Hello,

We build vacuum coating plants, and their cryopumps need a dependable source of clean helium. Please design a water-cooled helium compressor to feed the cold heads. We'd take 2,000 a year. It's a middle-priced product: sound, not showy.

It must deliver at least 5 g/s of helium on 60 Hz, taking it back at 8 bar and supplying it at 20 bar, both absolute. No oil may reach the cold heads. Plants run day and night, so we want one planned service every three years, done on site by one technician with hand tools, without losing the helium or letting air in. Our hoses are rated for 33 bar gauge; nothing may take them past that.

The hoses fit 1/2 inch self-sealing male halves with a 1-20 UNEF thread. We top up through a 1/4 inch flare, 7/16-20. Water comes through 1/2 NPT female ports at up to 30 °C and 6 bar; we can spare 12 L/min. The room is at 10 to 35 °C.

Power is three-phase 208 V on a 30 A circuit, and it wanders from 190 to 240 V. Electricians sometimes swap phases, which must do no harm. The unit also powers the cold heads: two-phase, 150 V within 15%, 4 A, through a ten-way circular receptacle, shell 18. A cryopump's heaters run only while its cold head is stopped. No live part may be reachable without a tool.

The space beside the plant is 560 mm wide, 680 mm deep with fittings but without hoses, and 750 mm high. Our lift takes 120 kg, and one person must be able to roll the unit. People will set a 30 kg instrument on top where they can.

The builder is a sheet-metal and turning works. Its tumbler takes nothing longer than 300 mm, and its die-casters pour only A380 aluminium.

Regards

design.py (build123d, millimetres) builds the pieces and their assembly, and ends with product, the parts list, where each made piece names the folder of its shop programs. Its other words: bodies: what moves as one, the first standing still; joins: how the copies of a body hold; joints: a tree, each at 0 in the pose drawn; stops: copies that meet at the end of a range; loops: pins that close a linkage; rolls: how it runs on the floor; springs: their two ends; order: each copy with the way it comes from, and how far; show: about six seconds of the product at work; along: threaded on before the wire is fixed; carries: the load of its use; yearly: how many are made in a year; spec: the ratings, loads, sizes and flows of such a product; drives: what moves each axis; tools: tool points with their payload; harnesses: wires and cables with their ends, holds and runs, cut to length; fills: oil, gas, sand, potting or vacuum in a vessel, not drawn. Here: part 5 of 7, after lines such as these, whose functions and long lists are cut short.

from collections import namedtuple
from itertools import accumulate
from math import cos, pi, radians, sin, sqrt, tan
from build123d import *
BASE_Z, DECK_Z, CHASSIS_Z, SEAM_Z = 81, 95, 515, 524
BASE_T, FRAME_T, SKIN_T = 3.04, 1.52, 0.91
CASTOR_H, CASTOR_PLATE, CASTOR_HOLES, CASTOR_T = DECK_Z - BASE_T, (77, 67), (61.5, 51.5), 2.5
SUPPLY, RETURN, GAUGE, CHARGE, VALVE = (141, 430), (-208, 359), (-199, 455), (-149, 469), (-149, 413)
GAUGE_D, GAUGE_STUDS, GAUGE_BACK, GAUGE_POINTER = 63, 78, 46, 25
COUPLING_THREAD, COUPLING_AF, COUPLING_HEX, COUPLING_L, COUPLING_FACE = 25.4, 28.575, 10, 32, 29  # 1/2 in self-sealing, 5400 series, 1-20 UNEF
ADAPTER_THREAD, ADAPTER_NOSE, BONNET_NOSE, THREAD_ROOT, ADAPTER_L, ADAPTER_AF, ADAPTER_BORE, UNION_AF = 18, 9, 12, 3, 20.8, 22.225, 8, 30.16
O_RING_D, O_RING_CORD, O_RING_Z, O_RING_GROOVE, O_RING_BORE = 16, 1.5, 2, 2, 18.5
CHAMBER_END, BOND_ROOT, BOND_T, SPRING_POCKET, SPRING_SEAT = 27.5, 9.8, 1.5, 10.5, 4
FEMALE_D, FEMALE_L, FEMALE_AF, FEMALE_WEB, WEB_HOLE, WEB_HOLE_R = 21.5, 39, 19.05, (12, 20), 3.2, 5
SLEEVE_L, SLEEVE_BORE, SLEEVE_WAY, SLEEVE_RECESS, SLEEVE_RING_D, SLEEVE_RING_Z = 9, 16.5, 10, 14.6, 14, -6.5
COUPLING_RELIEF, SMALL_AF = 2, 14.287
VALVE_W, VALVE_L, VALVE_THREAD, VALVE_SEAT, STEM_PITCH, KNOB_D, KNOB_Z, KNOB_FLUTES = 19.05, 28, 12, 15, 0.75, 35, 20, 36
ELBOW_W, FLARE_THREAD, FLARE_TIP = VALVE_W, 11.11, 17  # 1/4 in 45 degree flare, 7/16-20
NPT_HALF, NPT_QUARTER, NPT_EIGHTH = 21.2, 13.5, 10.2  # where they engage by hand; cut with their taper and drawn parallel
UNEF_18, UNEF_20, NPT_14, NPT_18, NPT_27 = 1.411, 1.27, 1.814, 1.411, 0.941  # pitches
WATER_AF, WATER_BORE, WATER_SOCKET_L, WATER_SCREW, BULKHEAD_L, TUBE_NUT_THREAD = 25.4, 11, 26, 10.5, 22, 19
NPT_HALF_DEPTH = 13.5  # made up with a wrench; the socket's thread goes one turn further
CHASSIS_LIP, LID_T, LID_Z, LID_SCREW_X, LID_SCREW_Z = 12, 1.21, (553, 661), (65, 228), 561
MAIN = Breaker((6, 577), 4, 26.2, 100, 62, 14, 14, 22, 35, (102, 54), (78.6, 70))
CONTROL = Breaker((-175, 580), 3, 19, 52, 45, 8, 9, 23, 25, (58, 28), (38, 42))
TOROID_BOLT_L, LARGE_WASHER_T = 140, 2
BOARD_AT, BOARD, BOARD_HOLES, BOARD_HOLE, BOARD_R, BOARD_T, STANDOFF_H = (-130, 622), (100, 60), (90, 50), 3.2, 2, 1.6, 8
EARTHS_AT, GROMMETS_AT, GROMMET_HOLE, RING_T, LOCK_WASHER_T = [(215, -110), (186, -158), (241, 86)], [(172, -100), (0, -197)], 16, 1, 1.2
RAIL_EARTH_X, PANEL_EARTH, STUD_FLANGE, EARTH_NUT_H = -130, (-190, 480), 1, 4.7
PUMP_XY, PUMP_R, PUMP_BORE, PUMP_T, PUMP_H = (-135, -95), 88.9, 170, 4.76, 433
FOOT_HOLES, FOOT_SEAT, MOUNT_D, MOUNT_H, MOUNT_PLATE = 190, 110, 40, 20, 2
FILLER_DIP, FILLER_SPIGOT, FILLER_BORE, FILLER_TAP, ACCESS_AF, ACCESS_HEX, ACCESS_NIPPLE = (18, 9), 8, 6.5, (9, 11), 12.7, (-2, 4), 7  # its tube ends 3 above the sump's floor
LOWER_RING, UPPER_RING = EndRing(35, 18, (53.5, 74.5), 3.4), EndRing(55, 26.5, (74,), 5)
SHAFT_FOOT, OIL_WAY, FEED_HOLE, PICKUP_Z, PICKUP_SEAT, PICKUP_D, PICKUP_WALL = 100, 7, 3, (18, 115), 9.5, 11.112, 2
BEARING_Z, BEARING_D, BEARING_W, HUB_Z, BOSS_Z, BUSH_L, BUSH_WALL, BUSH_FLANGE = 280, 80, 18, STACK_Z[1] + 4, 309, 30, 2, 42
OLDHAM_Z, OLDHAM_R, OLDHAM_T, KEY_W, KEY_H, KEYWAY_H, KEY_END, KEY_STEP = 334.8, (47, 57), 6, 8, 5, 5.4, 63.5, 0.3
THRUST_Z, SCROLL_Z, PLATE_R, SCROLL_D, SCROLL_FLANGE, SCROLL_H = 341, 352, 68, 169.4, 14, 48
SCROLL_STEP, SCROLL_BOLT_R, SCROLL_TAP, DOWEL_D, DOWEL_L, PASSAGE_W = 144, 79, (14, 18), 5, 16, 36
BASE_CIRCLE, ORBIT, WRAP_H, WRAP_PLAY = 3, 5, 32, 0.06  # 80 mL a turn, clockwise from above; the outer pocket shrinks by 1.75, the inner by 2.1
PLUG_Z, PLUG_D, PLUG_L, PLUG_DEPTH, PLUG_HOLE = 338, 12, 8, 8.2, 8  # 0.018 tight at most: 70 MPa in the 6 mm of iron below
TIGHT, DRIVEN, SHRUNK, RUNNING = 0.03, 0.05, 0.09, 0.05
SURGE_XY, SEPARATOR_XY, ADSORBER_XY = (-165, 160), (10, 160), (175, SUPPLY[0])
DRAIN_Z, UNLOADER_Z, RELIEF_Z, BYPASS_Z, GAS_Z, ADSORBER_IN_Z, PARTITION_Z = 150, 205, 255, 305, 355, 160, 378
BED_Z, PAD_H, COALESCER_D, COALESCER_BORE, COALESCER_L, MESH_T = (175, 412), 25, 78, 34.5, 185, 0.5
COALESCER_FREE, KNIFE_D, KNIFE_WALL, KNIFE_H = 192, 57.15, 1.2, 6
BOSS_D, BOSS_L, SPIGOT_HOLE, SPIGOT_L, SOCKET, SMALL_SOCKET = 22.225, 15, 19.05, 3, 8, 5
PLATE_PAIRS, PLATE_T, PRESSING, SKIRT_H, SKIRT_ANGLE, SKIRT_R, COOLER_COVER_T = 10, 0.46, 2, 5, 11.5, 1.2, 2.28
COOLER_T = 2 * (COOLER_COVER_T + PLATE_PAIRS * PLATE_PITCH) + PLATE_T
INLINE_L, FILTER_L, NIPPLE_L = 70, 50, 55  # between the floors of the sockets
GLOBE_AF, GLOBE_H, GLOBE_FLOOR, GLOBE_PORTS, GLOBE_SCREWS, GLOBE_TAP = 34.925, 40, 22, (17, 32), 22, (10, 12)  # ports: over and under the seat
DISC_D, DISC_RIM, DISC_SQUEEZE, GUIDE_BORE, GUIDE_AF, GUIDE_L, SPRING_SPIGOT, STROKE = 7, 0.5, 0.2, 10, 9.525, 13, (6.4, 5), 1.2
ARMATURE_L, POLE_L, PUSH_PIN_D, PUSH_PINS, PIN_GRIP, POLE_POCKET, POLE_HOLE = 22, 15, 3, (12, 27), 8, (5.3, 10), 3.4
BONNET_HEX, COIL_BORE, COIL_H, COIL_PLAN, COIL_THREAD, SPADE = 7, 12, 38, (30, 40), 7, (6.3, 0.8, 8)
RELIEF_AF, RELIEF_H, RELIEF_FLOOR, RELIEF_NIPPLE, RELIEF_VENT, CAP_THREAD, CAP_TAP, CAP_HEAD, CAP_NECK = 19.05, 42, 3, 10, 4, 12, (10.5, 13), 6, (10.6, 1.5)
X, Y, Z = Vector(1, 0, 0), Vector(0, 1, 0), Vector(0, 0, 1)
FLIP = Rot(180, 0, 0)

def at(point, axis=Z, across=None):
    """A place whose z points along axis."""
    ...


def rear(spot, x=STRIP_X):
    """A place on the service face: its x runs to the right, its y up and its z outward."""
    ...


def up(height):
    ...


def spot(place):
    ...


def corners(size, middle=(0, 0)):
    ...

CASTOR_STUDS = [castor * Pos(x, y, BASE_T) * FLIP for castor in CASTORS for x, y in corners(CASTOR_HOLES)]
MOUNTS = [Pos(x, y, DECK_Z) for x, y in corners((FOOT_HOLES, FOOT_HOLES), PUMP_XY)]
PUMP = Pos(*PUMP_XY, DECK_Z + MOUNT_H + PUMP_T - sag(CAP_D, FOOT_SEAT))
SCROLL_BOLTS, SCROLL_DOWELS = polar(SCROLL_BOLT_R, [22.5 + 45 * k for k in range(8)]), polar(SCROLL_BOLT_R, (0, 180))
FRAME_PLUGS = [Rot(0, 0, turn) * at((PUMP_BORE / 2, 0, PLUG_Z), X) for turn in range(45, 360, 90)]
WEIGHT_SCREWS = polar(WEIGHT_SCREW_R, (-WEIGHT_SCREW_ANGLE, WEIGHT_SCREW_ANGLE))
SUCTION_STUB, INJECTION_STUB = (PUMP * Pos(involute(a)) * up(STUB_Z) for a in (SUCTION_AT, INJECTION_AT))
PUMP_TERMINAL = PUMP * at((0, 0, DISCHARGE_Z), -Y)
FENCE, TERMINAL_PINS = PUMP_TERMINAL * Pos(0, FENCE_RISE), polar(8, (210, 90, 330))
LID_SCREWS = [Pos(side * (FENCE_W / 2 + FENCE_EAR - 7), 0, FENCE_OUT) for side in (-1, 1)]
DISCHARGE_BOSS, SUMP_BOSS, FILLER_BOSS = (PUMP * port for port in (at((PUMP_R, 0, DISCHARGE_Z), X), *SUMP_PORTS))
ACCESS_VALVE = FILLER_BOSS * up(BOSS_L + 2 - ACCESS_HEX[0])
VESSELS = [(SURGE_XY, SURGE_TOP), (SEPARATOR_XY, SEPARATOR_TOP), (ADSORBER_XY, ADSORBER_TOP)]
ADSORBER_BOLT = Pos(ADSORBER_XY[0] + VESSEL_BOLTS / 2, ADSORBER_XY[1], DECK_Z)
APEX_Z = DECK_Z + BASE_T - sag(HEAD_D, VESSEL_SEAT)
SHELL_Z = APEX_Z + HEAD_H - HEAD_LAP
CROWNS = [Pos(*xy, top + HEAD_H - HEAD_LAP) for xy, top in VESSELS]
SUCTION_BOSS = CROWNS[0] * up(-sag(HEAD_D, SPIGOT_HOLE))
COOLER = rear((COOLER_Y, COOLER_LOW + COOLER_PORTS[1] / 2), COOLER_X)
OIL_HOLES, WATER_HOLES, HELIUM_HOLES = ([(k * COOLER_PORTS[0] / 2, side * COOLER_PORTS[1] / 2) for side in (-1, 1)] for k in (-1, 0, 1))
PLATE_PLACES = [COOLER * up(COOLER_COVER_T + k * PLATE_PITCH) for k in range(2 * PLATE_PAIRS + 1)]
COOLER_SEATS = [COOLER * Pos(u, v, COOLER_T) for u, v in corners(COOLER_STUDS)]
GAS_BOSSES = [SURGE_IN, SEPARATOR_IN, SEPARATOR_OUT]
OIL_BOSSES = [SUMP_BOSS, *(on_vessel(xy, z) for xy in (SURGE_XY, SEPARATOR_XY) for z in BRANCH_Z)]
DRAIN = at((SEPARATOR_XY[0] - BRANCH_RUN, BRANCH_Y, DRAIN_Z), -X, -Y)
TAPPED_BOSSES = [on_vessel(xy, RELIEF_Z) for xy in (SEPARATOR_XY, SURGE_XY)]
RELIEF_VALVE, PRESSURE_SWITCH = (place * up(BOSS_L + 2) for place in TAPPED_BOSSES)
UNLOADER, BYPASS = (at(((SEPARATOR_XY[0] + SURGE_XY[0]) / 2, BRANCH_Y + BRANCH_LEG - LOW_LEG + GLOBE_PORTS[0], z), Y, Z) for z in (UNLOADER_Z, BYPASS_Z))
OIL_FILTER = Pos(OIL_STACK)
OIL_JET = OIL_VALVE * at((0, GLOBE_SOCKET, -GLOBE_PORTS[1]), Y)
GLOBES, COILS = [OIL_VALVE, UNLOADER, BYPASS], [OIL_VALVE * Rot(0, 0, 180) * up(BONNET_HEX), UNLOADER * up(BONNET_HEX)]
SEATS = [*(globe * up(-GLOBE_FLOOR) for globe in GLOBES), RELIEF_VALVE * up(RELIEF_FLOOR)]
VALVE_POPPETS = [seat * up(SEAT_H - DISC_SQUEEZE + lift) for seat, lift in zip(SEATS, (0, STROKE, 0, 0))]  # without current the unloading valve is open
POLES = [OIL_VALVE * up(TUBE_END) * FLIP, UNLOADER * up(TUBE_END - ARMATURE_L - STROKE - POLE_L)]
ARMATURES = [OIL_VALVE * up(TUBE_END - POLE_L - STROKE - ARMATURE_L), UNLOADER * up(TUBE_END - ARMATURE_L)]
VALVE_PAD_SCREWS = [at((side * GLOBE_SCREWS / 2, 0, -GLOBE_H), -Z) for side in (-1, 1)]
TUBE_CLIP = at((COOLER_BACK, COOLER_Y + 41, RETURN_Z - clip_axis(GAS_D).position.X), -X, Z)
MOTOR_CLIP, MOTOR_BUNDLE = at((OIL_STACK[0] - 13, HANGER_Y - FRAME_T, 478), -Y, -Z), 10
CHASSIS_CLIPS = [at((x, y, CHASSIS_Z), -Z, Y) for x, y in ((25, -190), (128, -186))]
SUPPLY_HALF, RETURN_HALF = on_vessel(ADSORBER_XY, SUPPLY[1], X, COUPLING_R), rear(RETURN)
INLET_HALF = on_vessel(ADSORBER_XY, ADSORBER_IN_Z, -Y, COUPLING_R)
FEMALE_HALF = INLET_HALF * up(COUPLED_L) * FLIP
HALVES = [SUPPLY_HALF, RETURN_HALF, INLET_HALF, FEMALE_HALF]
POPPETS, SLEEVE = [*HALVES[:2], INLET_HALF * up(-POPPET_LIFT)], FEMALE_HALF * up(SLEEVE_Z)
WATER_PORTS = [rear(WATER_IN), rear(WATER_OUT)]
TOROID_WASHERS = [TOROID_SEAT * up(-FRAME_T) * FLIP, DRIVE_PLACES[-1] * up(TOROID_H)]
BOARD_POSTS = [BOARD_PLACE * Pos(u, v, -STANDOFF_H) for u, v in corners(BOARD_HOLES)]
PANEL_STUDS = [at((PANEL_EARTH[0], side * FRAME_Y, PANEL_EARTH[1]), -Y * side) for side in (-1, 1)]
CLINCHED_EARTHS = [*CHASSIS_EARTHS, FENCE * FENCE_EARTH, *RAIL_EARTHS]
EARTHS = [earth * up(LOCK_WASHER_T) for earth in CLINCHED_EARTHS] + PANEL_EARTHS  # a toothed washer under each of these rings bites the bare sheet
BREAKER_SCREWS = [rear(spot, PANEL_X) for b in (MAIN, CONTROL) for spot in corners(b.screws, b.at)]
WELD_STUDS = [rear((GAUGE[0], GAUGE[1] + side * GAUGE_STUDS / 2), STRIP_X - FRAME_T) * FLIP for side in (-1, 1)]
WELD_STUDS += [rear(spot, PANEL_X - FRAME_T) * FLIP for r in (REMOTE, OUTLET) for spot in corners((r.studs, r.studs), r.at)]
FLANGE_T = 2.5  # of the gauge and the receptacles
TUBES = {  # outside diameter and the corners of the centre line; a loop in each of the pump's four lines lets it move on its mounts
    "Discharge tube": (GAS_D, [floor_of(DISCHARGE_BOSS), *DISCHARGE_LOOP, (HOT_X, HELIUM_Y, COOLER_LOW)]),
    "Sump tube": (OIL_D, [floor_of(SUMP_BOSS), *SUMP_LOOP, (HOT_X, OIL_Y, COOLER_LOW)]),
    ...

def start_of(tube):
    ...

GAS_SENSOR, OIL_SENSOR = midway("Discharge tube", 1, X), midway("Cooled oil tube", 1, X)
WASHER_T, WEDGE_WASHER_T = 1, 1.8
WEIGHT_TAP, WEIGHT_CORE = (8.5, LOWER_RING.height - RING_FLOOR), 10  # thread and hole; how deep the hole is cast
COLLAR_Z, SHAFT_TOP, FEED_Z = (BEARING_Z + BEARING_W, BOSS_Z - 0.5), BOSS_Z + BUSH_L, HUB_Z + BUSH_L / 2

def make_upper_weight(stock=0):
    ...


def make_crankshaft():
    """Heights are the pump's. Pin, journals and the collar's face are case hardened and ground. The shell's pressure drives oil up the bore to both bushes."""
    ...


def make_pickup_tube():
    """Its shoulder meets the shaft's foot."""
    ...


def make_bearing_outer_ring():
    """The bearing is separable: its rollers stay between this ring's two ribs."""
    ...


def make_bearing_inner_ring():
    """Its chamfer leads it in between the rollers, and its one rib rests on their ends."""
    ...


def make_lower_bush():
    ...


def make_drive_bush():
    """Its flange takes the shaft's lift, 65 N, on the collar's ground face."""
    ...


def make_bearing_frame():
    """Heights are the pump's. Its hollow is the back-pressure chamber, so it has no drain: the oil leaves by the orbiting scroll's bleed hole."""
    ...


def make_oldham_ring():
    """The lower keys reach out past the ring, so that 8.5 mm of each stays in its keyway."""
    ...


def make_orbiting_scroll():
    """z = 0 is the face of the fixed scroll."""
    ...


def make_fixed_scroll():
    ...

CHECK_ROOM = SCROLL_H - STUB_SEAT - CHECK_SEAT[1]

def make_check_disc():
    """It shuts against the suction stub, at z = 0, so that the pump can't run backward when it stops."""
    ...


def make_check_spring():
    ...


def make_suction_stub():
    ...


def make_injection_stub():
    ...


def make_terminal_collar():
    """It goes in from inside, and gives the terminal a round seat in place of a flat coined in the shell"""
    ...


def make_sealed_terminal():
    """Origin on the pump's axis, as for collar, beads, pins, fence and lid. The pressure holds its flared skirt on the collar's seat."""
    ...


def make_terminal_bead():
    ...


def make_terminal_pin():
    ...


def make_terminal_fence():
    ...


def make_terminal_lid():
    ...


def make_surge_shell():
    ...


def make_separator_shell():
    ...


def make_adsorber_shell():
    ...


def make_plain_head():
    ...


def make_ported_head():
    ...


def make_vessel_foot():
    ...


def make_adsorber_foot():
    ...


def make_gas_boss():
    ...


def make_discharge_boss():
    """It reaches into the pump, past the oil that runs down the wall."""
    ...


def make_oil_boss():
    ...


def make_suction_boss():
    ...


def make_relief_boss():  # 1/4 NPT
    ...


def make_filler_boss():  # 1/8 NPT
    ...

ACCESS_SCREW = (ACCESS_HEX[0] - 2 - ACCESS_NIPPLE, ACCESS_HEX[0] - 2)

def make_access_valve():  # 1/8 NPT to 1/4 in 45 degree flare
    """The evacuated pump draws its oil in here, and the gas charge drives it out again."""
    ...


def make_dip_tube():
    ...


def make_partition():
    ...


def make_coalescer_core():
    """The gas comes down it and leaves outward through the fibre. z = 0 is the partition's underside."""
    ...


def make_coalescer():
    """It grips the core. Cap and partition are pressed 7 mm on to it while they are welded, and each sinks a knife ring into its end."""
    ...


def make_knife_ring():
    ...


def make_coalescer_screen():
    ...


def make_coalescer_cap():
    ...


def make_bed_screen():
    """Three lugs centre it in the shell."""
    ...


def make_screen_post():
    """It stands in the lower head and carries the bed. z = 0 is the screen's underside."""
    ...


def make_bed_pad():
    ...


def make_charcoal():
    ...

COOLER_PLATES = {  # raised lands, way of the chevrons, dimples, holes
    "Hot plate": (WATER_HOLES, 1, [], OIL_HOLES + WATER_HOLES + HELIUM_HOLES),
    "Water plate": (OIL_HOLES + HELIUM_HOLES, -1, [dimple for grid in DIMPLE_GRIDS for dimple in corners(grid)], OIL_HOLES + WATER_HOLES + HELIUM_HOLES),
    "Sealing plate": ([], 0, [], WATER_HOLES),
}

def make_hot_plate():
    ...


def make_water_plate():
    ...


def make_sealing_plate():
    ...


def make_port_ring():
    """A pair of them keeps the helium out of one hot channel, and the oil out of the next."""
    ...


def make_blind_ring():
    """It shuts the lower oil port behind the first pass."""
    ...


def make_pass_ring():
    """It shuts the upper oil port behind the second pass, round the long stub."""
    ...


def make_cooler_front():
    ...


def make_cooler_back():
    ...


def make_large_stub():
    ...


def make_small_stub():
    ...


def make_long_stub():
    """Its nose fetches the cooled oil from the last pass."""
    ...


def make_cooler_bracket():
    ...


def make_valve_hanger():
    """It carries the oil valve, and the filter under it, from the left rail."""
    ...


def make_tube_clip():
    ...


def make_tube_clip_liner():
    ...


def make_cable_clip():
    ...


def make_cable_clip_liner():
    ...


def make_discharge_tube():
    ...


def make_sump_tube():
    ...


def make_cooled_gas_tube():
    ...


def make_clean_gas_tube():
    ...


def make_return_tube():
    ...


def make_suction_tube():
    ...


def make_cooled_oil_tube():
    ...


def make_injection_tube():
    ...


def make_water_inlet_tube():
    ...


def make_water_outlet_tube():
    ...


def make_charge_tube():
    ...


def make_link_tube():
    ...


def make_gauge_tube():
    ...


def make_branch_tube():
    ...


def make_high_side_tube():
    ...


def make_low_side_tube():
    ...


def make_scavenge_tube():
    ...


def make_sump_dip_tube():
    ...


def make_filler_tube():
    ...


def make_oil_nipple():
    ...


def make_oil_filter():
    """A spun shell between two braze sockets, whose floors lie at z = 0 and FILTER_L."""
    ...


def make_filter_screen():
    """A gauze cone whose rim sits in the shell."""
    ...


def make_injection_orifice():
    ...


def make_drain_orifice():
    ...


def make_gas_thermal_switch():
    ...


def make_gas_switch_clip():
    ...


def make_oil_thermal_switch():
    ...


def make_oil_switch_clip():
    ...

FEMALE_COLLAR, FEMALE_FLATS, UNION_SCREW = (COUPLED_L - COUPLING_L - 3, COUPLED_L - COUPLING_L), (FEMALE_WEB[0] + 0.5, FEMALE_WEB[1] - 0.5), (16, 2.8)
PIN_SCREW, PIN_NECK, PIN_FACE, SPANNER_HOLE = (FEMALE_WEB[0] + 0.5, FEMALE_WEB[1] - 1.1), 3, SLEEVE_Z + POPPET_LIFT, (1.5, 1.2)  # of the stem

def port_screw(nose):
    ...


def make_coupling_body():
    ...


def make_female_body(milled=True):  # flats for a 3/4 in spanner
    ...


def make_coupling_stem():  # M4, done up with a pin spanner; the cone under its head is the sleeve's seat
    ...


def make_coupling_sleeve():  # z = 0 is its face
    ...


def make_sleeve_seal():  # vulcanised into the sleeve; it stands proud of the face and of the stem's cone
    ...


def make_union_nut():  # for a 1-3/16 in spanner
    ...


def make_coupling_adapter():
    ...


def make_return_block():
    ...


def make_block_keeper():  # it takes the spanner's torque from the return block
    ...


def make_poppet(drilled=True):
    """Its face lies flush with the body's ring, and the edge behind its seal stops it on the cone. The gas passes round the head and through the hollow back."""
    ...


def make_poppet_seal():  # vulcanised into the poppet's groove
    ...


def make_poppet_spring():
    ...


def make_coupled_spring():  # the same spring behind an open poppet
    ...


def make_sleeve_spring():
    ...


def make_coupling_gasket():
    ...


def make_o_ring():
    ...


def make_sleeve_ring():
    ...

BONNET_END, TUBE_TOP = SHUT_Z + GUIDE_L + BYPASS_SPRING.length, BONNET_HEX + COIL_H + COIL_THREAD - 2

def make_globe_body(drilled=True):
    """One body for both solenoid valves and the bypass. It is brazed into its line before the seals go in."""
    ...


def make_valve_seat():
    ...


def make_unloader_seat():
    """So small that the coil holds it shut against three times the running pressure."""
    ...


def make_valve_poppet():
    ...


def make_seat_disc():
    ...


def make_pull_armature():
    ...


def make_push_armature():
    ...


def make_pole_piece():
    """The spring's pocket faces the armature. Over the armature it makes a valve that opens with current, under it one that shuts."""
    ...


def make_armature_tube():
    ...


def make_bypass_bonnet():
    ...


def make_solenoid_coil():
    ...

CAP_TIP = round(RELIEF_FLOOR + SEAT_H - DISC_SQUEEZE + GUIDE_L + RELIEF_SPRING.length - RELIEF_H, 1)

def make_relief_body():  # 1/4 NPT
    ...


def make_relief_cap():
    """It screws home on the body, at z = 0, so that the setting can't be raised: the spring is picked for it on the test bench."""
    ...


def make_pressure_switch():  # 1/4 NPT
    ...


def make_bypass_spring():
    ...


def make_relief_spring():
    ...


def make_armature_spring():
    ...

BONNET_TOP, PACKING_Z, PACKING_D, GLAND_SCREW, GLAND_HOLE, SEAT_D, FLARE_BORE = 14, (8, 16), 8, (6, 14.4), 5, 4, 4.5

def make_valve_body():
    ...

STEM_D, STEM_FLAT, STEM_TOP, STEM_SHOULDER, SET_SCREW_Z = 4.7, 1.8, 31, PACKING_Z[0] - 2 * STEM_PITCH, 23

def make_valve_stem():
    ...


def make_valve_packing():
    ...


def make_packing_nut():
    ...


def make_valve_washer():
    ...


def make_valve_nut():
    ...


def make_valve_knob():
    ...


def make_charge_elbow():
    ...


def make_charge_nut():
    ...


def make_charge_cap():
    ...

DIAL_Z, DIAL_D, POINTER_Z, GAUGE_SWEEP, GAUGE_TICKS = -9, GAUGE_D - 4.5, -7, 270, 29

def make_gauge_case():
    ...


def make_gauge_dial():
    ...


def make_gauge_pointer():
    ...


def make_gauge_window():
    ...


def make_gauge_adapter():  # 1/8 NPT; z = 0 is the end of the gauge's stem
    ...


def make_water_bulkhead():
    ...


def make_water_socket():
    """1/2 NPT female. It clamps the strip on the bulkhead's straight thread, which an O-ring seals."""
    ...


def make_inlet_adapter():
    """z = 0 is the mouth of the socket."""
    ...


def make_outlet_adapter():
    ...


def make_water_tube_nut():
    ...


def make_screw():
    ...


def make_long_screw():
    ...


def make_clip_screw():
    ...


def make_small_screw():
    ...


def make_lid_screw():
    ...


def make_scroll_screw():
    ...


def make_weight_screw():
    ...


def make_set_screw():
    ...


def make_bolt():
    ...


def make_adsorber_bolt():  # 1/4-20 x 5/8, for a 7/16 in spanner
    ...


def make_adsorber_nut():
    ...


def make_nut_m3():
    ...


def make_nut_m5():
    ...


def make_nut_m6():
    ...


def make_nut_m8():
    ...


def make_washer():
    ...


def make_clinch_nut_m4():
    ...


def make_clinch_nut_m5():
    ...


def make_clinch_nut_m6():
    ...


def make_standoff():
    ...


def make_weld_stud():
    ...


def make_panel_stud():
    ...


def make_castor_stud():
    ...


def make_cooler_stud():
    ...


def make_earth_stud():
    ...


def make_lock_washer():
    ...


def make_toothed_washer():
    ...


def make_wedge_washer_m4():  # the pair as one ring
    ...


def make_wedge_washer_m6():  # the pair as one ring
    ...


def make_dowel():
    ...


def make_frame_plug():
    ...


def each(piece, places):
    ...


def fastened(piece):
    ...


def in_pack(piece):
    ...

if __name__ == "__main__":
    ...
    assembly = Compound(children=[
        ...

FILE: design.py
        PUMP * up(COLLAR_Z[0] + 1) * make_upper_weight(),  # Upper weight-1
        PUMP * make_crankshaft(),  # Crankshaft-1
        PUMP * up(SHAFT_FOOT) * make_pickup_tube(),  # Pickup tube-1
        PUMP * up(BEARING_Z) * make_bearing_outer_ring(),  # Bearing outer ring-1
        PUMP * up(BEARING_Z) * make_bearing_inner_ring(),  # Bearing inner ring-1
        PUMP * up(HUB_Z) * make_lower_bush(),  # Lower bush-1
        PUMP * Pos(ORBIT, 0, BOSS_Z) * make_drive_bush(),  # Drive bush-1
        PUMP * make_bearing_frame(),  # Bearing frame-1
        PUMP * Pos(ORBIT, 0, OLDHAM_Z + RUNNING) * make_oldham_ring(),  # Oldham ring-1
        PUMP * Pos(ORBIT, 0, SCROLL_Z) * make_orbiting_scroll(),  # Orbiting scroll-1
        PUMP * up(SCROLL_Z) * make_fixed_scroll(),  # Fixed scroll-1
        SUCTION_STUB * make_suction_stub(),  # Suction stub-1
        SUCTION_STUB * make_check_disc(),  # Check disc-1
        SUCTION_STUB * up(-CHECK_ROOM) * make_check_spring(),  # Check spring-1
        INJECTION_STUB * make_injection_stub(),  # Injection stub-1
        DISCHARGE_BOSS * make_discharge_boss(),  # Discharge boss-1
        FILLER_BOSS * make_filler_boss(),  # Filler boss-1
        ACCESS_VALVE * make_access_valve(),  # Access valve-1
        PUMP_TERMINAL * make_terminal_collar(),  # Terminal collar-1
        PUMP_TERMINAL * make_sealed_terminal(),  # Sealed terminal-1
        *each(make_terminal_bead(), [PUMP_TERMINAL * Pos(pin) for pin in TERMINAL_PINS]),  # Terminal bead
        *each(make_terminal_pin(), [PUMP_TERMINAL * Pos(pin) for pin in TERMINAL_PINS]),  # Terminal pin
        FENCE * make_terminal_fence(),  # Terminal fence-1
        FENCE * make_terminal_lid(),  # Terminal lid-1
        Pos(*SURGE_XY, SHELL_Z) * make_surge_shell(),  # Surge shell-1
        Pos(*SEPARATOR_XY, SHELL_Z) * make_separator_shell(),  # Separator shell-1
        Pos(*ADSORBER_XY, SHELL_Z) * make_adsorber_shell(),  # Adsorber shell-1
        *each(make_plain_head(), [*(Pos(*xy, APEX_Z) for xy, top in VESSELS), *(crown * FLIP for crown in CROWNS[:0:-1])]),  # Plain head
        CROWNS[0] * FLIP * make_ported_head(),  # Ported head-1
        *each(make_vessel_foot(), [Pos(*xy, DECK_Z) for xy in (SURGE_XY, SEPARATOR_XY)]),  # Vessel foot
        Pos(*ADSORBER_XY, DECK_Z) * make_adsorber_foot(),  # Adsorber foot-1
        *each(make_gas_boss(), GAS_BOSSES),  # Gas boss
        *each(make_oil_boss(), OIL_BOSSES),  # Oil boss
        SUCTION_BOSS * make_suction_boss(),  # Suction boss-1
        SUCTION_BOSS * make_dip_tube(),  # Dip tube-1
        *each(make_relief_boss(), TAPPED_BOSSES),  # Relief boss
        Pos(*SEPARATOR_XY, PARTITION_Z) * make_partition(),  # Partition-1
        Pos(*SEPARATOR_XY, PARTITION_Z) * make_coalescer_core(),  # Coalescer core-1
        Pos(*SEPARATOR_XY, PARTITION_Z) * make_coalescer(),  # Coalescer-1
        Pos(*SEPARATOR_XY, PARTITION_Z) * make_coalescer_screen(),  # Coalescer screen-1
        *each(make_knife_ring(), [Pos(*SEPARATOR_XY, PARTITION_Z - drop) for drop in (COALESCER_L, KNIFE_H)]),  # Knife ring
        Pos(*SEPARATOR_XY, PARTITION_Z - COALESCER_L - FRAME_T) * make_coalescer_cap(),  # Coalescer cap-1
        *each(make_bed_screen(), [Pos(*ADSORBER_XY, z) for z in (BED_Z[0] - FRAME_T, BED_Z[1])]),  # Bed screen
        Pos(*ADSORBER_XY, BED_Z[0] - FRAME_T) * make_screen_post(),  # Screen post-1
        *each(make_bed_pad(), [Pos(*ADSORBER_XY, z) for z in (BED_Z[0], BED_Z[1] - PAD_H)]),  # Bed pad
        Pos(*ADSORBER_XY, BED_Z[0] + PAD_H) * make_charcoal(),  # Charcoal-1
        COOLER * make_cooler_front(),  # Cooler front-1
        *each(make_hot_plate(), PLATE_PLACES[:-1:2]),  # Hot plate
        *each(make_water_plate(), PLATE_PLACES[1::2]),  # Water plate
        *each(make_port_ring(), in_pack("Port ring")),  # Port ring
        *each(make_blind_ring(), in_pack("Blind ring")),  # Blind ring
        *each(make_pass_ring(), in_pack("Pass ring")),  # Pass ring
        PLATE_PLACES[-1] * make_sealing_plate(),  # Sealing plate-1
        PLATE_PLACES[-1] * up(PLATE_T) * make_cooler_back(),  # Cooler back-1
        *each(make_large_stub(), [*(COOLER * Pos(hole) * FLIP for hole in HELIUM_HOLES), *(COOLER * Pos(*hole, COOLER_T) for hole in WATER_HOLES)]),  # Large stub
        COOLER * Pos(OIL_HOLES[0]) * FLIP * make_small_stub(),  # Small stub-1
        COOLER * Pos(OIL_HOLES[1]) * FLIP * make_long_stub(),  # Long stub-1
        *each(make_cooler_stud(), COOLER_SEATS),  # Cooler stud
        Location() * make_cooler_bracket(),  # Cooler bracket-1
        Location() * make_valve_hanger(),  # Valve hanger-1
        TUBE_CLIP * make_tube_clip(),  # Tube clip-1
        TUBE_CLIP * make_tube_clip_liner(),  # Tube clip liner-1

        *each(make_cable_clip(), [MOTOR_CLIP, *CHASSIS_CLIPS]),  # Cable clip
        *each(make_cable_clip_liner(), [MOTOR_CLIP, *CHASSIS_CLIPS]),  # Cable clip liner
        start_of("Discharge tube") * make_discharge_tube(),  # Discharge tube-1
        start_of("Sump tube") * make_sump_tube(),  # Sump tube-1
        start_of("Cooled gas tube") * make_cooled_gas_tube(),  # Cooled gas tube-1
        start_of("Clean gas tube") * make_clean_gas_tube(),  # Clean gas tube-1
        start_of("Return tube") * make_return_tube(),  # Return tube-1
        start_of("Suction tube") * make_suction_tube(),  # Suction tube-1
        start_of("Cooled oil tube") * make_cooled_oil_tube(),  # Cooled oil tube-1
        start_of("Injection tube") * make_injection_tube(),  # Injection tube-1
        start_of("Water inlet tube") * make_water_inlet_tube(),  # Water inlet tube-1
        start_of("Water outlet tube") * make_water_outlet_tube(),  # Water outlet tube-1
        start_of("Charge tube") * make_charge_tube(),  # Charge tube-1
        start_of("Link tube") * make_link_tube(),  # Link tube-1
        start_of("Gauge tube") * make_gauge_tube(),  # Gauge tube-1
        *each(make_branch_tube(), [OIL_BOSSES[n] * up(BOSS_L - SOCKET) * Rot(0, 0, turn) for n, turn in ((1, 0), (4, 180))]),  # Branch tube
        *each(make_low_side_tube(), [place * up(BOSS_L - SOCKET) for place in OIL_BOSSES[2:4]]),  # Low side tube
        *each(make_high_side_tube(), [place * up(BOSS_L - SOCKET) for place in OIL_BOSSES[5:]]),  # High side tube
        start_of("Scavenge tube") * make_scavenge_tube(),  # Scavenge tube-1
        start_of("Sump dip tube") * make_sump_dip_tube(),  # Sump dip tube-1
        start_of("Filler tube") * make_filler_tube(),  # Filler tube-1
        OIL_FILTER * up(FILTER_L) * make_oil_nipple(),  # Oil nipple-1
        *each(make_oil_filter(), [OIL_FILTER, DRAIN]),  # Oil filter
        *each(make_filter_screen(), [OIL_FILTER, DRAIN]),  # Filter screen
        *each(make_globe_body(), GLOBES),  # Globe body
        *each(make_valve_seat(), [SEATS[0], *SEATS[2:]]),  # Valve seat
        SEATS[1] * make_unloader_seat(),  # Unloader seat-1
        *each(make_valve_poppet(), VALVE_POPPETS),  # Valve poppet
        *each(make_seat_disc(), VALVE_POPPETS),  # Seat disc
        *each(make_armature_tube(), GLOBES[:2]),  # Armature tube
        *each(make_pole_piece(), POLES),  # Pole piece
        ARMATURES[0] * make_pull_armature(),  # Pull armature-1
        ARMATURES[1] * make_push_armature(),  # Push armature-1
        *each(make_armature_spring(), [pole * up(POLE_L - POLE_POCKET[1]) for pole in POLES]),  # Armature spring
        *each(make_solenoid_coil(), COILS),  # Solenoid coil
        BYPASS * make_bypass_bonnet(),  # Bypass bonnet-1
        VALVE_POPPETS[2] * up(GUIDE_L) * make_bypass_spring(),  # Bypass spring-1
        RELIEF_VALVE * make_relief_body(),  # Relief body-1
        VALVE_POPPETS[3] * up(GUIDE_L) * make_relief_spring(),  # Relief spring-1
        RELIEF_VALVE * up(RELIEF_H) * make_relief_cap(),  # Relief cap-1
        PRESSURE_SWITCH * make_pressure_switch(),  # Pressure switch-1
        OIL_JET * make_injection_orifice(),  # Injection orifice-1
        DRAIN * up(FILTER_L) * make_drain_orifice(),  # Drain orifice-1
        GAS_SENSOR * make_gas_thermal_switch(),  # Gas thermal switch-1
        OIL_SENSOR * make_oil_thermal_switch(),  # Oil thermal switch-1
        GAS_SENSOR * make_gas_switch_clip(),  # Gas switch clip-1
        OIL_SENSOR * make_oil_switch_clip(),  # Oil switch clip-1
        *each(make_coupling_body(), HALVES[:3]),  # Coupling body
        FEMALE_HALF * make_female_body(),  # Female body-1
        FEMALE_HALF * up(FEMALE_COLLAR[0]) * make_union_nut(),  # Union nut-1
        *each(make_coupling_adapter(), [SUPPLY_HALF, INLET_HALF, FEMALE_HALF]),  # Coupling adapter
        RETURN_HALF * make_return_block(),  # Return block-1
        RETURN_HALF * up(-FRAME_T - BASE_T) * make_block_keeper(),  # Block keeper-1
        *each(make_poppet(), POPPETS),  # Poppet
        *each(make_poppet_seal(), POPPETS),  # Poppet seal
        FEMALE_HALF * make_coupling_stem(),  # Coupling stem-1
        SLEEVE * make_coupling_sleeve(),  # Coupling sleeve-1
        SLEEVE * make_sleeve_seal(),  # Sleeve seal-1
        SLEEVE * up(SLEEVE_RING_Z) * make_sleeve_ring(),  # Sleeve ring-1
        FEMALE_HALF * up(FEMALE_WEB[1]) * make_sleeve_spring(),  # Sleeve spring-1
        *each(make_poppet_spring(), [half * up(SPRING_SEAT) for half in HALVES[:2]]),  # Poppet spring
        INLET_HALF * up(SPRING_SEAT) * make_coupled_spring(),  # Coupled spring-1
        *each(make_coupling_gasket(), [half * up(COUPLING_FACE) for half in HALVES[:3]]),  # Coupling gasket
        *each(make_o_ring(), [*(half * up(O_RING_Z) for half in HALVES), *(globe * up(-O_RING_Z) for globe in GLOBES), *(port * up(O_RING_Z) for port in WATER_PORTS)]),  # O ring
        rear(VALVE) * make_valve_body(),  # Valve body-1
        rear(VALVE) * make_valve_stem(),  # Valve stem-1
        rear(VALVE) * make_valve_packing(),  # Valve packing-1
        rear(VALVE) * make_packing_nut(),  # Packing nut-1
        rear(VALVE) * make_valve_washer(),  # Valve washer-1
        *each(make_valve_nut(), [rear(VALVE) * up(WASHER_T), *(coil * up(COIL_H) for coil in COILS)]),  # Valve nut
        rear(VALVE) * make_valve_knob(),  # Valve knob-1
        rear(VALVE) * at((0, -STEM_FLAT - 6, SET_SCREW_Z), -Y) * make_set_screw(),  # Set screw-1
        rear(CHARGE) * make_charge_elbow(),  # Charge elbow-1
        rear(CHARGE) * make_charge_nut(),  # Charge nut-1
        *each(make_charge_cap(), [rear(CHARGE), ACCESS_VALVE]),  # Charge cap
        rear(GAUGE) * make_gauge_case(),  # Gauge case-1
        rear(GAUGE) * make_gauge_dial(),  # Gauge dial-1
        rear(GAUGE) * up(POINTER_Z) * Rot(0, 0, -GAUGE_POINTER) * make_gauge_pointer(),  # Gauge pointer-1
        rear(GAUGE) * make_gauge_window(),  # Gauge window-1
        rear(GAUGE) * up(-GAUGE_BACK) * make_gauge_adapter(),  # Gauge adapter-1
        *each(make_water_bulkhead(), WATER_PORTS),  # Water bulkhead
        *each(make_water_socket(), WATER_PORTS),  # Water socket
        WATER_PORTS[0] * up(WATER_SOCKET_L) * make_inlet_adapter(),  # Inlet adapter-1
        WATER_PORTS[1] * up(WATER_SOCKET_L) * make_outlet_adapter(),  # Outlet adapter-1
        WATER_PORTS[1] * up(WATER_SOCKET_L) * make_water_tube_nut(),  # Water tube nut-1
        *each(make_screw(), fastened("Screw")),  # Screw
        *each(make_clip_screw(), fastened("Clip screw")),  # Clip screw
        *each(make_long_screw(), fastened("Long screw")),  # Long screw
        *each(make_bolt(), fastened("Bolt")),  # Bolt
        *each(make_adsorber_bolt(), fastened("Adsorber bolt")),  # Adsorber bolt
        ADSORBER_BOLT * up(-BASE_T) * FLIP * make_adsorber_nut(),  # Adsorber nut-1
        *each(make_washer(), fastened("Washer")),  # Washer
        *each(make_toothed_washer(), fastened("Toothed washer")),  # Toothed washer
        *each(make_wedge_washer_m4(), fastened("Wedge washer M4")),  # Wedge washer M4
        *each(make_wedge_washer_m6(), fastened("Wedge washer M6")),  # Wedge washer M6
        *each(make_clinch_nut_m4(), fastened("Clinch nut M4")),  # Clinch nut M4
        *each(make_clinch_nut_m5(), fastened("Clinch nut M5")),  # Clinch nut M5
        *each(make_clinch_nut_m6(), fastened("Clinch nut M6")),  # Clinch nut M6
        *each(make_small_screw(), [*BREAKER_SCREWS, *(post * up(STANDOFF_H + BOARD_T) for post in BOARD_POSTS)]),  # Small screw
        *each(make_standoff(), BOARD_POSTS),  # Standoff
        *each(make_castor_stud(), CASTOR_STUDS),  # Castor stud
        *each(make_weld_stud(), WELD_STUDS),  # Weld stud
        *each(make_nut_m3(), [stud * up(FLANGE_T) for stud in WELD_STUDS]),  # Nut M3
        *each(make_earth_stud(), [earth * up(-FRAME_T) for earth in CLINCHED_EARTHS]),  # Earth stud
        *each(make_panel_stud(), PANEL_STUDS),  # Panel stud
        *each(make_lock_washer(), [*(earth * up(RING_T) for earth in EARTHS), *CLINCHED_EARTHS]),  # Lock washer
        *each(make_nut_m5(), [*(earth * up(RING_T + LOCK_WASHER_T) for earth in EARTHS), *(stud * up(STUD_FLANGE) for stud in PANEL_STUDS)]),  # Nut M5
        *each(make_nut_m6(), [*(seat * up(BASE_T) for seat in COOLER_SEATS), *(stud * up(BASE_T + CASTOR_T) for stud in CASTOR_STUDS)]),  # Nut M6
        *each(make_nut_m8(), [*(mount * up(-BASE_T) * FLIP for mount in MOUNTS), *(mount * up(MOUNT_H + PUMP_T) for mount in MOUNTS), TOROID_WASHERS[1] * up(LARGE_WASHER_T)]),  # Nut M8
        *each(make_scroll_screw(), fastened("Scroll screw")),  # Scroll screw
        *each(make_dowel(), [PUMP * Pos(*spot, SCROLL_Z - DOWEL_L / 2) for spot in SCROLL_DOWELS]),  # Dowel
        *each(make_frame_plug(), [PUMP * plug * up(-PLUG_DEPTH) for plug in FRAME_PLUGS]),  # Frame plug
        *each(make_weight_screw(), fastened("Weight screw")),  # Weight screw
        *each(make_lid_screw(), [FENCE * seat * up(LID_T) for seat in LID_SCREWS]),  # Lid screw
    ])


# ---------------------------------------------------------------- pieces
BEIGE, PUTTY, BLUE, BLACK = "#d6d1bf plastic", "#bdb9aa paint", "#414a5e paint", "black paint"
SHEET, STEEL, BRASS, MOULDING, IRON = "steel DC01", "mild steel S235", "brass C360", "ABS V0", "cast iron"


def made(material, finish, *names, **words):
    return {name: {"folder": name.lower().replace(" ", "_"), "material": material, "finish": finish, **words} for name in names}


def unit(name, material, finish, grams, **words):
    return {"bought": name, "material": material, "finish": finish, "grams": grams, **words}


def thread(male, d, pitch, z0, z1, spot=(0, 0)):
    return {"male": male, "d": d, "pitch": pitch, "from": [*spot, z0], "to": [*spot, z1]}


def tapped(breaker):
    return [thread(False, 3, 0.5, -FRAME_T, -FRAME_T - 7, spot) for spot in corners(breaker.screws)]


NOSE_THREAD, PORT_THREAD = thread(True, ADAPTER_THREAD, 1, THREAD_ROOT, ADAPTER_NOSE), thread(False, ADAPTER_THREAD, 1, *port_screw(ADAPTER_NOSE))
BONNET_THREAD = thread(True, ADAPTER_THREAD, 1, -THREAD_ROOT, -BONNET_NOSE)
CASTOR = "swivel castor, top plate 77 x 67, 65 x 25 polyamide wheel, 100 kg"
MOUNT = "rubber buffer mount 40 x 20 M8, two studs 20 mm"
BEARING = "cylindrical roller bearing NJ208, 40 x 80 x 18, 62 kN"
SEAL_UNIT = "glass-to-metal hermetic terminal with a flared skirt, 3 pins, 40 A 600 V"
PILOT = "solenoid pilot 24 V AC 10 W, M18 x 1, stroke 1.2, 8 N, built to pull or to push"
STRAINER = "in-line oil strainer with a filter screen of 150 mesh, 3/8 in braze sockets"
P_CLIP = "cushioned loop clip for {} mm, steel band 12 x 0.8, 5.3 hole"
MAIN_UNIT = "hydraulic-magnetic circuit breaker switch, 3 poles 25 A 250 V and a trip pole"
CONTROL_UNIT = "hydraulic-magnetic circuit breaker switch, 3 poles 7 A 250 V"
FUSED_UNIT = "control transformer 208 V to {}/24 V, {} VA, with a 130 C cut-out and a fuse block: slow 5 x 20 fuses of 1 A in both primary leads and {} A in each tap"
T1_UNIT, T4_UNIT = FUSED_UNIT.format(20, 63, 2.5), FUSED_UNIT.format(21, 120, 5)
LAMP_UNIT = "square snap-in pilot lamp, green, 24 V 0.5 W"
REMOTE_UNIT = "circular box-mount receptacle, shell 20, 14 sockets 13 A"
OUTLET_UNIT = "circular box-mount receptacle, shell 18, 10 sockets 13 A"
CLAMP_UNIT = "two-screw cable clamp for a 22.2 knockout, with locknut"
GAUGE_UNIT = "back-entry panel pressure gauge 63, 0 to 28 bar, 1/8 NPT"
WATER_UNIT = "plastic compression connector, 1/2 NPT to 1/2 in tube"
GAS_SWITCH = "clip-on bimetal thermostat for 1/2 in tube, 100 C, opens when hot, 10 A"
OIL_SWITCH = "clip-on bimetal thermostat for 3/8 in tube, 50 C, opens when hot, 10 A"

PIECES = {
    **made(SHEET, PUTTY, "Base"),
    **made(SHEET, BLUE, "Service strip", "Block keeper", "Rear post", "Front frame", "Left rail", "Right rail"),
    **made(SHEET, PUTTY, "Left panel", "Right panel", "Chassis", "Output panel", "Inlet bracket", "Panel divider"),
    **made("aluminium 5052-H32", "aluminium", "Chassis lid"),
    **made(MOULDING, BEIGE, "Top cover", "Control guard"),
    **made(MOULDING, "#c4c0b1 plastic", "Rear panel", "Front grille", "Main guard"),
    **made("FR4", "green", "Voltage board"),
    **made(STEEL, BLACK, "Pump shell", "Pump foot", "Lifting lug", "Surge shell", "Separator shell", "Adsorber shell", "Vessel foot", "Adsorber foot", "Cooler bracket"),
    **made(SHEET, BLACK, "Bottom cap", "Top cap", "Terminal fence", "Terminal lid", "Plain head", "Ported head", "Valve hanger"),
    **made(STEEL, "steel", "Suction stub", "Injection stub", "Terminal collar", "Discharge boss", "Gas boss", "Oil boss", "Suction boss", "Dip tube", "Screen post", "Partition", "Coalescer core", "Pickup tube", "Lower weight", "Knife ring"),
    **made(STEEL, "steel", "Relief boss", threads=[thread(False, NPT_QUARTER, NPT_18, BOSS_L, -SPIGOT_L)]),
    **made(STEEL, "steel", "Filler boss", threads=[thread(False, NPT_EIGHTH, NPT_27, BOSS_L, BOSS_L - FILLER_TAP[0])]),
    **made(SHEET, "steel", "Bed screen", "Sump baffle", "Coalescer cap"),
    **made("electrical steel M400-50A", "dark grey steel", "Stator core", "Rotor core"),
    **made("polyester film", "white plastic", "Slot liner", "Slot wedge"),
    **made("copper winding", "copper", "Stator winding"),
    **made("aluminium A380", "aluminium", "Rotor cage", threads=[thread(False, 4, 0.7, -LOWER_RING.height, WEIGHT_TAP[0] - LOWER_RING.height, spot) for spot in WEIGHT_SCREWS]),
    **made("sintered steel", "steel", "Upper weight"),
    **made("case-hardening steel 16MnCr5", "ground steel", "Crankshaft"),
    **made(IRON, IRON, "Fixed scroll", "Orbiting scroll"),
    **made(IRON, IRON, "Bearing frame", threads=[thread(False, 6, 1, SCROLL_Z, SCROLL_Z - SCROLL_TAP[0], spot) for spot in SCROLL_BOLTS]),
    **made("aluminium 7075-T6", "aluminium", "Oldham ring"),
    **made("copper", "copper", *TUBES),
    **made("stainless steel 316", "stainless", *COOLER_PLATES, "Port ring", "Blind ring", "Pass ring", "Cooler front", "Cooler back", "Large stub", "Small stub", "Long stub"),
    **made(BRASS, "brass", "Injection orifice", "Drain orifice"),
    **made("stainless steel 303", "stainless", "Poppet", "Coupling sleeve", "Check disc", "Valve seat", "Unloader seat", "Valve poppet"),
    **made(BRASS, "brass", "Bypass bonnet", threads=[BONNET_THREAD]),
    **made(BRASS, "brass", "Globe body", threads=[thread(False, ADAPTER_THREAD, 1, *(-z for z in port_screw(BONNET_NOSE))), *[thread(False, 4, 0.7, -GLOBE_H, GLOBE_TAP[0] - GLOBE_H, spot(seat)[:2]) for seat in VALVE_PAD_SCREWS]]),
    **made(BRASS, "brass", "Relief body", threads=[thread(True, NPT_QUARTER, NPT_18, -RELIEF_NIPPLE - 2, -2), thread(False, CAP_THREAD, 1, RELIEF_H, RELIEF_H - CAP_TAP[0])]),
    **made(BRASS, "brass", "Relief cap", threads=[thread(True, CAP_THREAD, 1, CAP_TIP, -CAP_NECK[1])]),
    **made("stainless steel 303", "stainless", "Coupling body", threads=[thread(True, COUPLING_THREAD, UNEF_20, COUPLING_L, COUPLING_HEX + COUPLING_RELIEF), PORT_THREAD]),
    **made("stainless steel 303", "stainless", "Female body", threads=[PORT_THREAD, thread(False, 4, 0.7, *FEMALE_WEB[::-1])]),
    **made("stainless steel 303", "stainless", "Coupling stem", threads=[thread(True, 4, 0.7, *PIN_SCREW)]),
    **made(BRASS, "brass", "Union nut", threads=[thread(False, COUPLING_THREAD, UNEF_20, *UNION_SCREW)]),
    **made(STEEL, "steel", "Coupling adapter", threads=[NOSE_THREAD]),
    **made(BRASS, "brass", "Return block", threads=[NOSE_THREAD]),
    **made("stainless steel 304", "stainless", "Poppet spring", "Coupled spring", "Sleeve spring", "Check spring", "Bypass spring", "Relief spring"),
    **made("rubber FKM", "black rubber", "Coupling gasket", "Poppet seal", "Sleeve seal", "Seat disc"),
    **made(BRASS, "brass", "Valve body", threads=[thread(True, VALVE_THREAD, 1, BONNET_TOP, 0), thread(False, 6, STEM_PITCH, PACKING_Z[0], -6)]),
    **made("stainless steel 303", "stainless", "Valve stem", threads=[thread(True, 6, STEM_PITCH, -4, STEM_SHOULDER)]),
    **made("PTFE", "white plastic", "Valve packing"),
    **made(BRASS, "brass", "Packing nut", threads=[thread(False, VALVE_THREAD, 1, *GLAND_SCREW)]),
    **made(BRASS, "brass", "Charge elbow", threads=[thread(True, FLARE_THREAD, UNEF_20, FLARE_TIP - 4, 0)]),
    **made(BRASS, "brass", "Gauge adapter", threads=[thread(False, NPT_EIGHTH, NPT_27, 8, -1)]),
    **made(BRASS, "brass", "Water bulkhead", threads=[NOSE_THREAD]),
    **made(BRASS, "#6b6250 brass", "Water socket", threads=[PORT_THREAD, thread(False, NPT_HALF, NPT_14, WATER_SOCKET_L, WATER_SCREW)]),
    "Castor plate": unit(CASTOR, "zinc steel", "zinc steel", 150),
    "Castor fork": unit(CASTOR, "zinc steel", "zinc steel", 175),
    "Castor wheel": unit(CASTOR, "PA6", "grey plastic", 75),
    "Mount plate": unit(MOUNT, "zinc steel", "zinc steel", 26.8, threads=[thread(True, 8, 1.25, 0, -20)]),
    "Mount rubber": unit(MOUNT, "rubber, 55 shore a", "black", 22.6, flexible=True),
    "Bearing outer ring": unit(BEARING, "bearing steel 100Cr6", "ground steel", 275),  # with the rollers
    "Bearing inner ring": unit(BEARING, "bearing steel 100Cr6", "ground steel", 105),
    "Lower bush": unit("wrapped composite bush 35 x 39 x 30", "mild steel strip with sintered bronze and PTFE lining", "tin-plated steel", 52),
    "Drive bush": unit("flanged wrapped composite bush 30 x 34 x 30, flange 42 x 2", "mild steel strip with sintered bronze and PTFE lining", "tin-plated steel", 52),
    "Sealed terminal": unit(SEAL_UNIT, "mild steel", "steel", 56),
    "Terminal bead": unit(SEAL_UNIT, "glass", "white", 1.7),
    "Terminal pin": unit(SEAL_UNIT, "stainless steel 430", "nickel", 2),
    "Tube clip": unit(P_CLIP.format(13), "zinc steel", "zinc steel", 6.1, flexible=True),
    "Tube clip liner": unit(P_CLIP.format(13), "rubber", "black rubber", 1.4, flexible=True),
    "Cable clip": unit(P_CLIP.format(MOTOR_BUNDLE), "zinc steel", "zinc steel", 4.6),
    "Cable clip liner": unit(P_CLIP.format(MOTOR_BUNDLE), "rubber", "black rubber", 1, flexible=True),
    "Cooler stud": unit("drawn-arc weld stud M6 x 12, stainless steel A2", "stainless steel 304", "stainless", 2.4, threads=[thread(True, 6, 1, 2, 12)]),
    "Coalescer": unit(f"coalescing filter sleeve {COALESCER_D} x {COALESCER_BORE} x {COALESCER_FREE}, compressed glass microfibre", "glass fibre felt", "white", 135),
    "Coalescer screen": unit("welded filter screen sleeve 79 x 185, 20 mesh", "stainless steel 304 mesh", "stainless", 55),
    "Bed pad": unit("filter felt pad 110 x 25, for 500 C", "ceramic fibre felt", "white", 35),
    "Charcoal": unit("activated charcoal filter bed, 1.7 L", "graphite", "black", 850),
    "Solenoid coil": unit(PILOT, "PA6-GF30 V0", "black plastic", 170),
    "Armature tube": unit(PILOT, "stainless steel 304", "stainless", 45, threads=[BONNET_THREAD, thread(True, COIL_BORE, 1, TUBE_TOP, TUBE_TOP - COIL_THREAD)]),
    "Pole piece": unit(PILOT, "stainless steel 430", "stainless", 7),
    "Pull armature": unit(PILOT, "stainless steel 430", "stainless", 13),
    "Push armature": unit(PILOT, "stainless steel 430", "stainless", 14),
    "Armature spring": unit(PILOT, "stainless spring steel 301", "stainless", 0.3),
    "Oil filter": unit(STRAINER, "copper", "copper", 50),
    "Filter screen": unit(STRAINER, "stainless steel 304 mesh", "stainless", 3),
    "Gas thermal switch": unit(GAS_SWITCH, "phenolic", "black plastic", 7),
    "Gas switch clip": unit(GAS_SWITCH, "spring steel", "zinc steel", 2, flexible=True),
    "Oil thermal switch": unit(OIL_SWITCH, "phenolic", "black plastic", 7),
    "Oil switch clip": unit(OIL_SWITCH, "spring steel", "zinc steel", 1.5, flexible=True),
    "Pressure switch": unit("sealed low-pressure switch 1/4 NPT, opens under 3 bar, resets at 5, bears 45, 24 V 2 A", "brass", "black plastic", 60, threads=[thread(True, NPT_QUARTER, NPT_18, -RELIEF_NIPPLE - 2, -2)]),
    "Access valve": unit("refrigeration access valve with a core, 1/8 NPT to 1/4 in flare, 45 bar", "brass", "brass", 18,
                         threads=[thread(True, NPT_EIGHTH, NPT_27, *ACCESS_SCREW), thread(True, FLARE_THREAD, UNEF_20, FLARE_TIP - 4, ACCESS_HEX[1])]),
    "Gauge case": unit(GAUGE_UNIT, "stainless steel 304", "stainless", 110, threads=[thread(True, NPT_EIGHTH, NPT_27, -GAUGE_BACK, -36)]),
    "Gauge dial": unit(GAUGE_UNIT, "aluminium", "white paint", 4),
    "Gauge pointer": unit(GAUGE_UNIT, "aluminium", "black paint", 0.3),
    "Gauge window": unit(GAUGE_UNIT, "PC", "clear", 6),
    "Valve washer": unit("flat washer 12.3 x 22 x 1", "stainless steel 304", "stainless", 2),
    "Valve nut": unit("panel nut M12 x 1, 15 across flats", "stainless steel 304", "stainless", 2, threads=[thread(False, VALVE_THREAD, 1, 0, 3)]),
    "Valve knob": unit("fluted knob 35 with M3 set screw hole", "bakelite", "black plastic", 14, threads=[{"male": False, "d": 3, "pitch": 0.5, "from": [0, -9, SET_SCREW_Z], "to": [0, -STEM_D / 2, SET_SCREW_Z]}]),
    "Charge nut": unit("jam nut 7/16-20", "steel", "blackened steel", 4, threads=[thread(False, FLARE_THREAD, UNEF_20, 0, 4)]),
    "Charge cap": unit("flare cap nut 1/4 in, 7/16-20", "brass", "brass", 15, threads=[thread(False, FLARE_THREAD, UNEF_20, 6, FLARE_TIP - 2)]),
    "Inlet adapter": unit(WATER_UNIT + ", without its nut", "PP", "white plastic", 10, threads=[thread(True, NPT_HALF, NPT_14, -NPT_HALF_DEPTH, 7)]),
    "Outlet adapter": unit(WATER_UNIT, "PP", "white plastic", 10, threads=[thread(True, NPT_HALF, NPT_14, -NPT_HALF_DEPTH, 7), thread(True, TUBE_NUT_THREAD, UNEF_20, 27, 14)]),
    "Water tube nut": unit("plastic compression nut for 1/2 in tube", "PP", "white plastic", 4, threads=[thread(False, TUBE_NUT_THREAD, UNEF_20, 17, 33)]),

    "Main breaker": unit(MAIN_UNIT, "bakelite", "black plastic", 950, threads=tapped(MAIN)),
    "Main handle": unit(MAIN_UNIT, "PA6-GF30 V0", "black plastic", 30),
    "Main rivet": unit(MAIN_UNIT, "brass", "brass", 3.7),
    "Control breaker": unit(CONTROL_UNIT, "bakelite", "black plastic", 190, threads=tapped(CONTROL)),
    "Control handle": unit(CONTROL_UNIT, "PA6-GF30 V0", "black plastic", 9),
    "Control tie bar": unit(CONTROL_UNIT, "PA6-GF30 V0", "#a8222c plastic", 2),
    "Control rivet": unit(CONTROL_UNIT, "brass", "nickel", 2.1),
    "Hour meter": unit("snap-in hour meter 24 V 0.5 W, 45 x 22 cut-out", "PC", "black plastic", 40),
    "Lamp": unit(LAMP_UNIT, "PA6", "black plastic", 6),
    "Lamp lens": unit(LAMP_UNIT, "PC", "#14602c plastic", 1),
    "Remote shell": unit(REMOTE_UNIT, "aluminium", "aluminium", 22),
    "Remote insert": unit(REMOTE_UNIT, "PBT-GF30 V0", "#1c3fa8 plastic", 25),
    "Outlet shell": unit(OUTLET_UNIT, "aluminium", "aluminium", 19),
    "Outlet insert": unit(OUTLET_UNIT, "PBT-GF30 V0", "black plastic", 19),
    "Cable clamp": unit(CLAMP_UNIT, "zinc", "zinc steel", 45, threads=[thread(True, NPT_HALF, NPT_14, -9, 0)]),
    "Clamp nut": unit("conduit locknut 1/2 in", "zinc steel", "zinc steel", 4, threads=[thread(False, NPT_HALF, NPT_14, 0, 3)]),
    "DIN rail": unit("top-hat rail 35 x 7.5, 271 long", "zinc steel", "zinc steel", 95),
    "End stop": unit("rail end stop 8 mm with clamp screw", "PA6", "grey plastic", 10),
    "Terminal": unit("three-level potential terminal for the rail, six clamps 2.5 mm2, 20 A", "PA6-GF30 V0", "light grey plastic", 20),
    "Fuse terminal": unit("lever fuse terminal for the rail, with a slow 5 x 20 fuse of 5 A 250 V", "PA6-GF30 V0", "black plastic", 17),
    "Relay": unit("relay on a rail socket, 1 changeover 10 A, coil 24 V AC", "PA6-GF30 V0", "light grey plastic", 65),
    "Slim relay": unit("slim interface relay for the rail, 1 changeover 6 A, coil 24 V AC", "PA6-GF30 V0", "light grey plastic", 32),
    "Phase monitor": unit("phase sequence monitor relay 3 x 180 to 253 V with two outputs: 15-18 makes on a fault, 25-28 while the phases are right", "PA6-GF30 V0", "light grey plastic", 140),
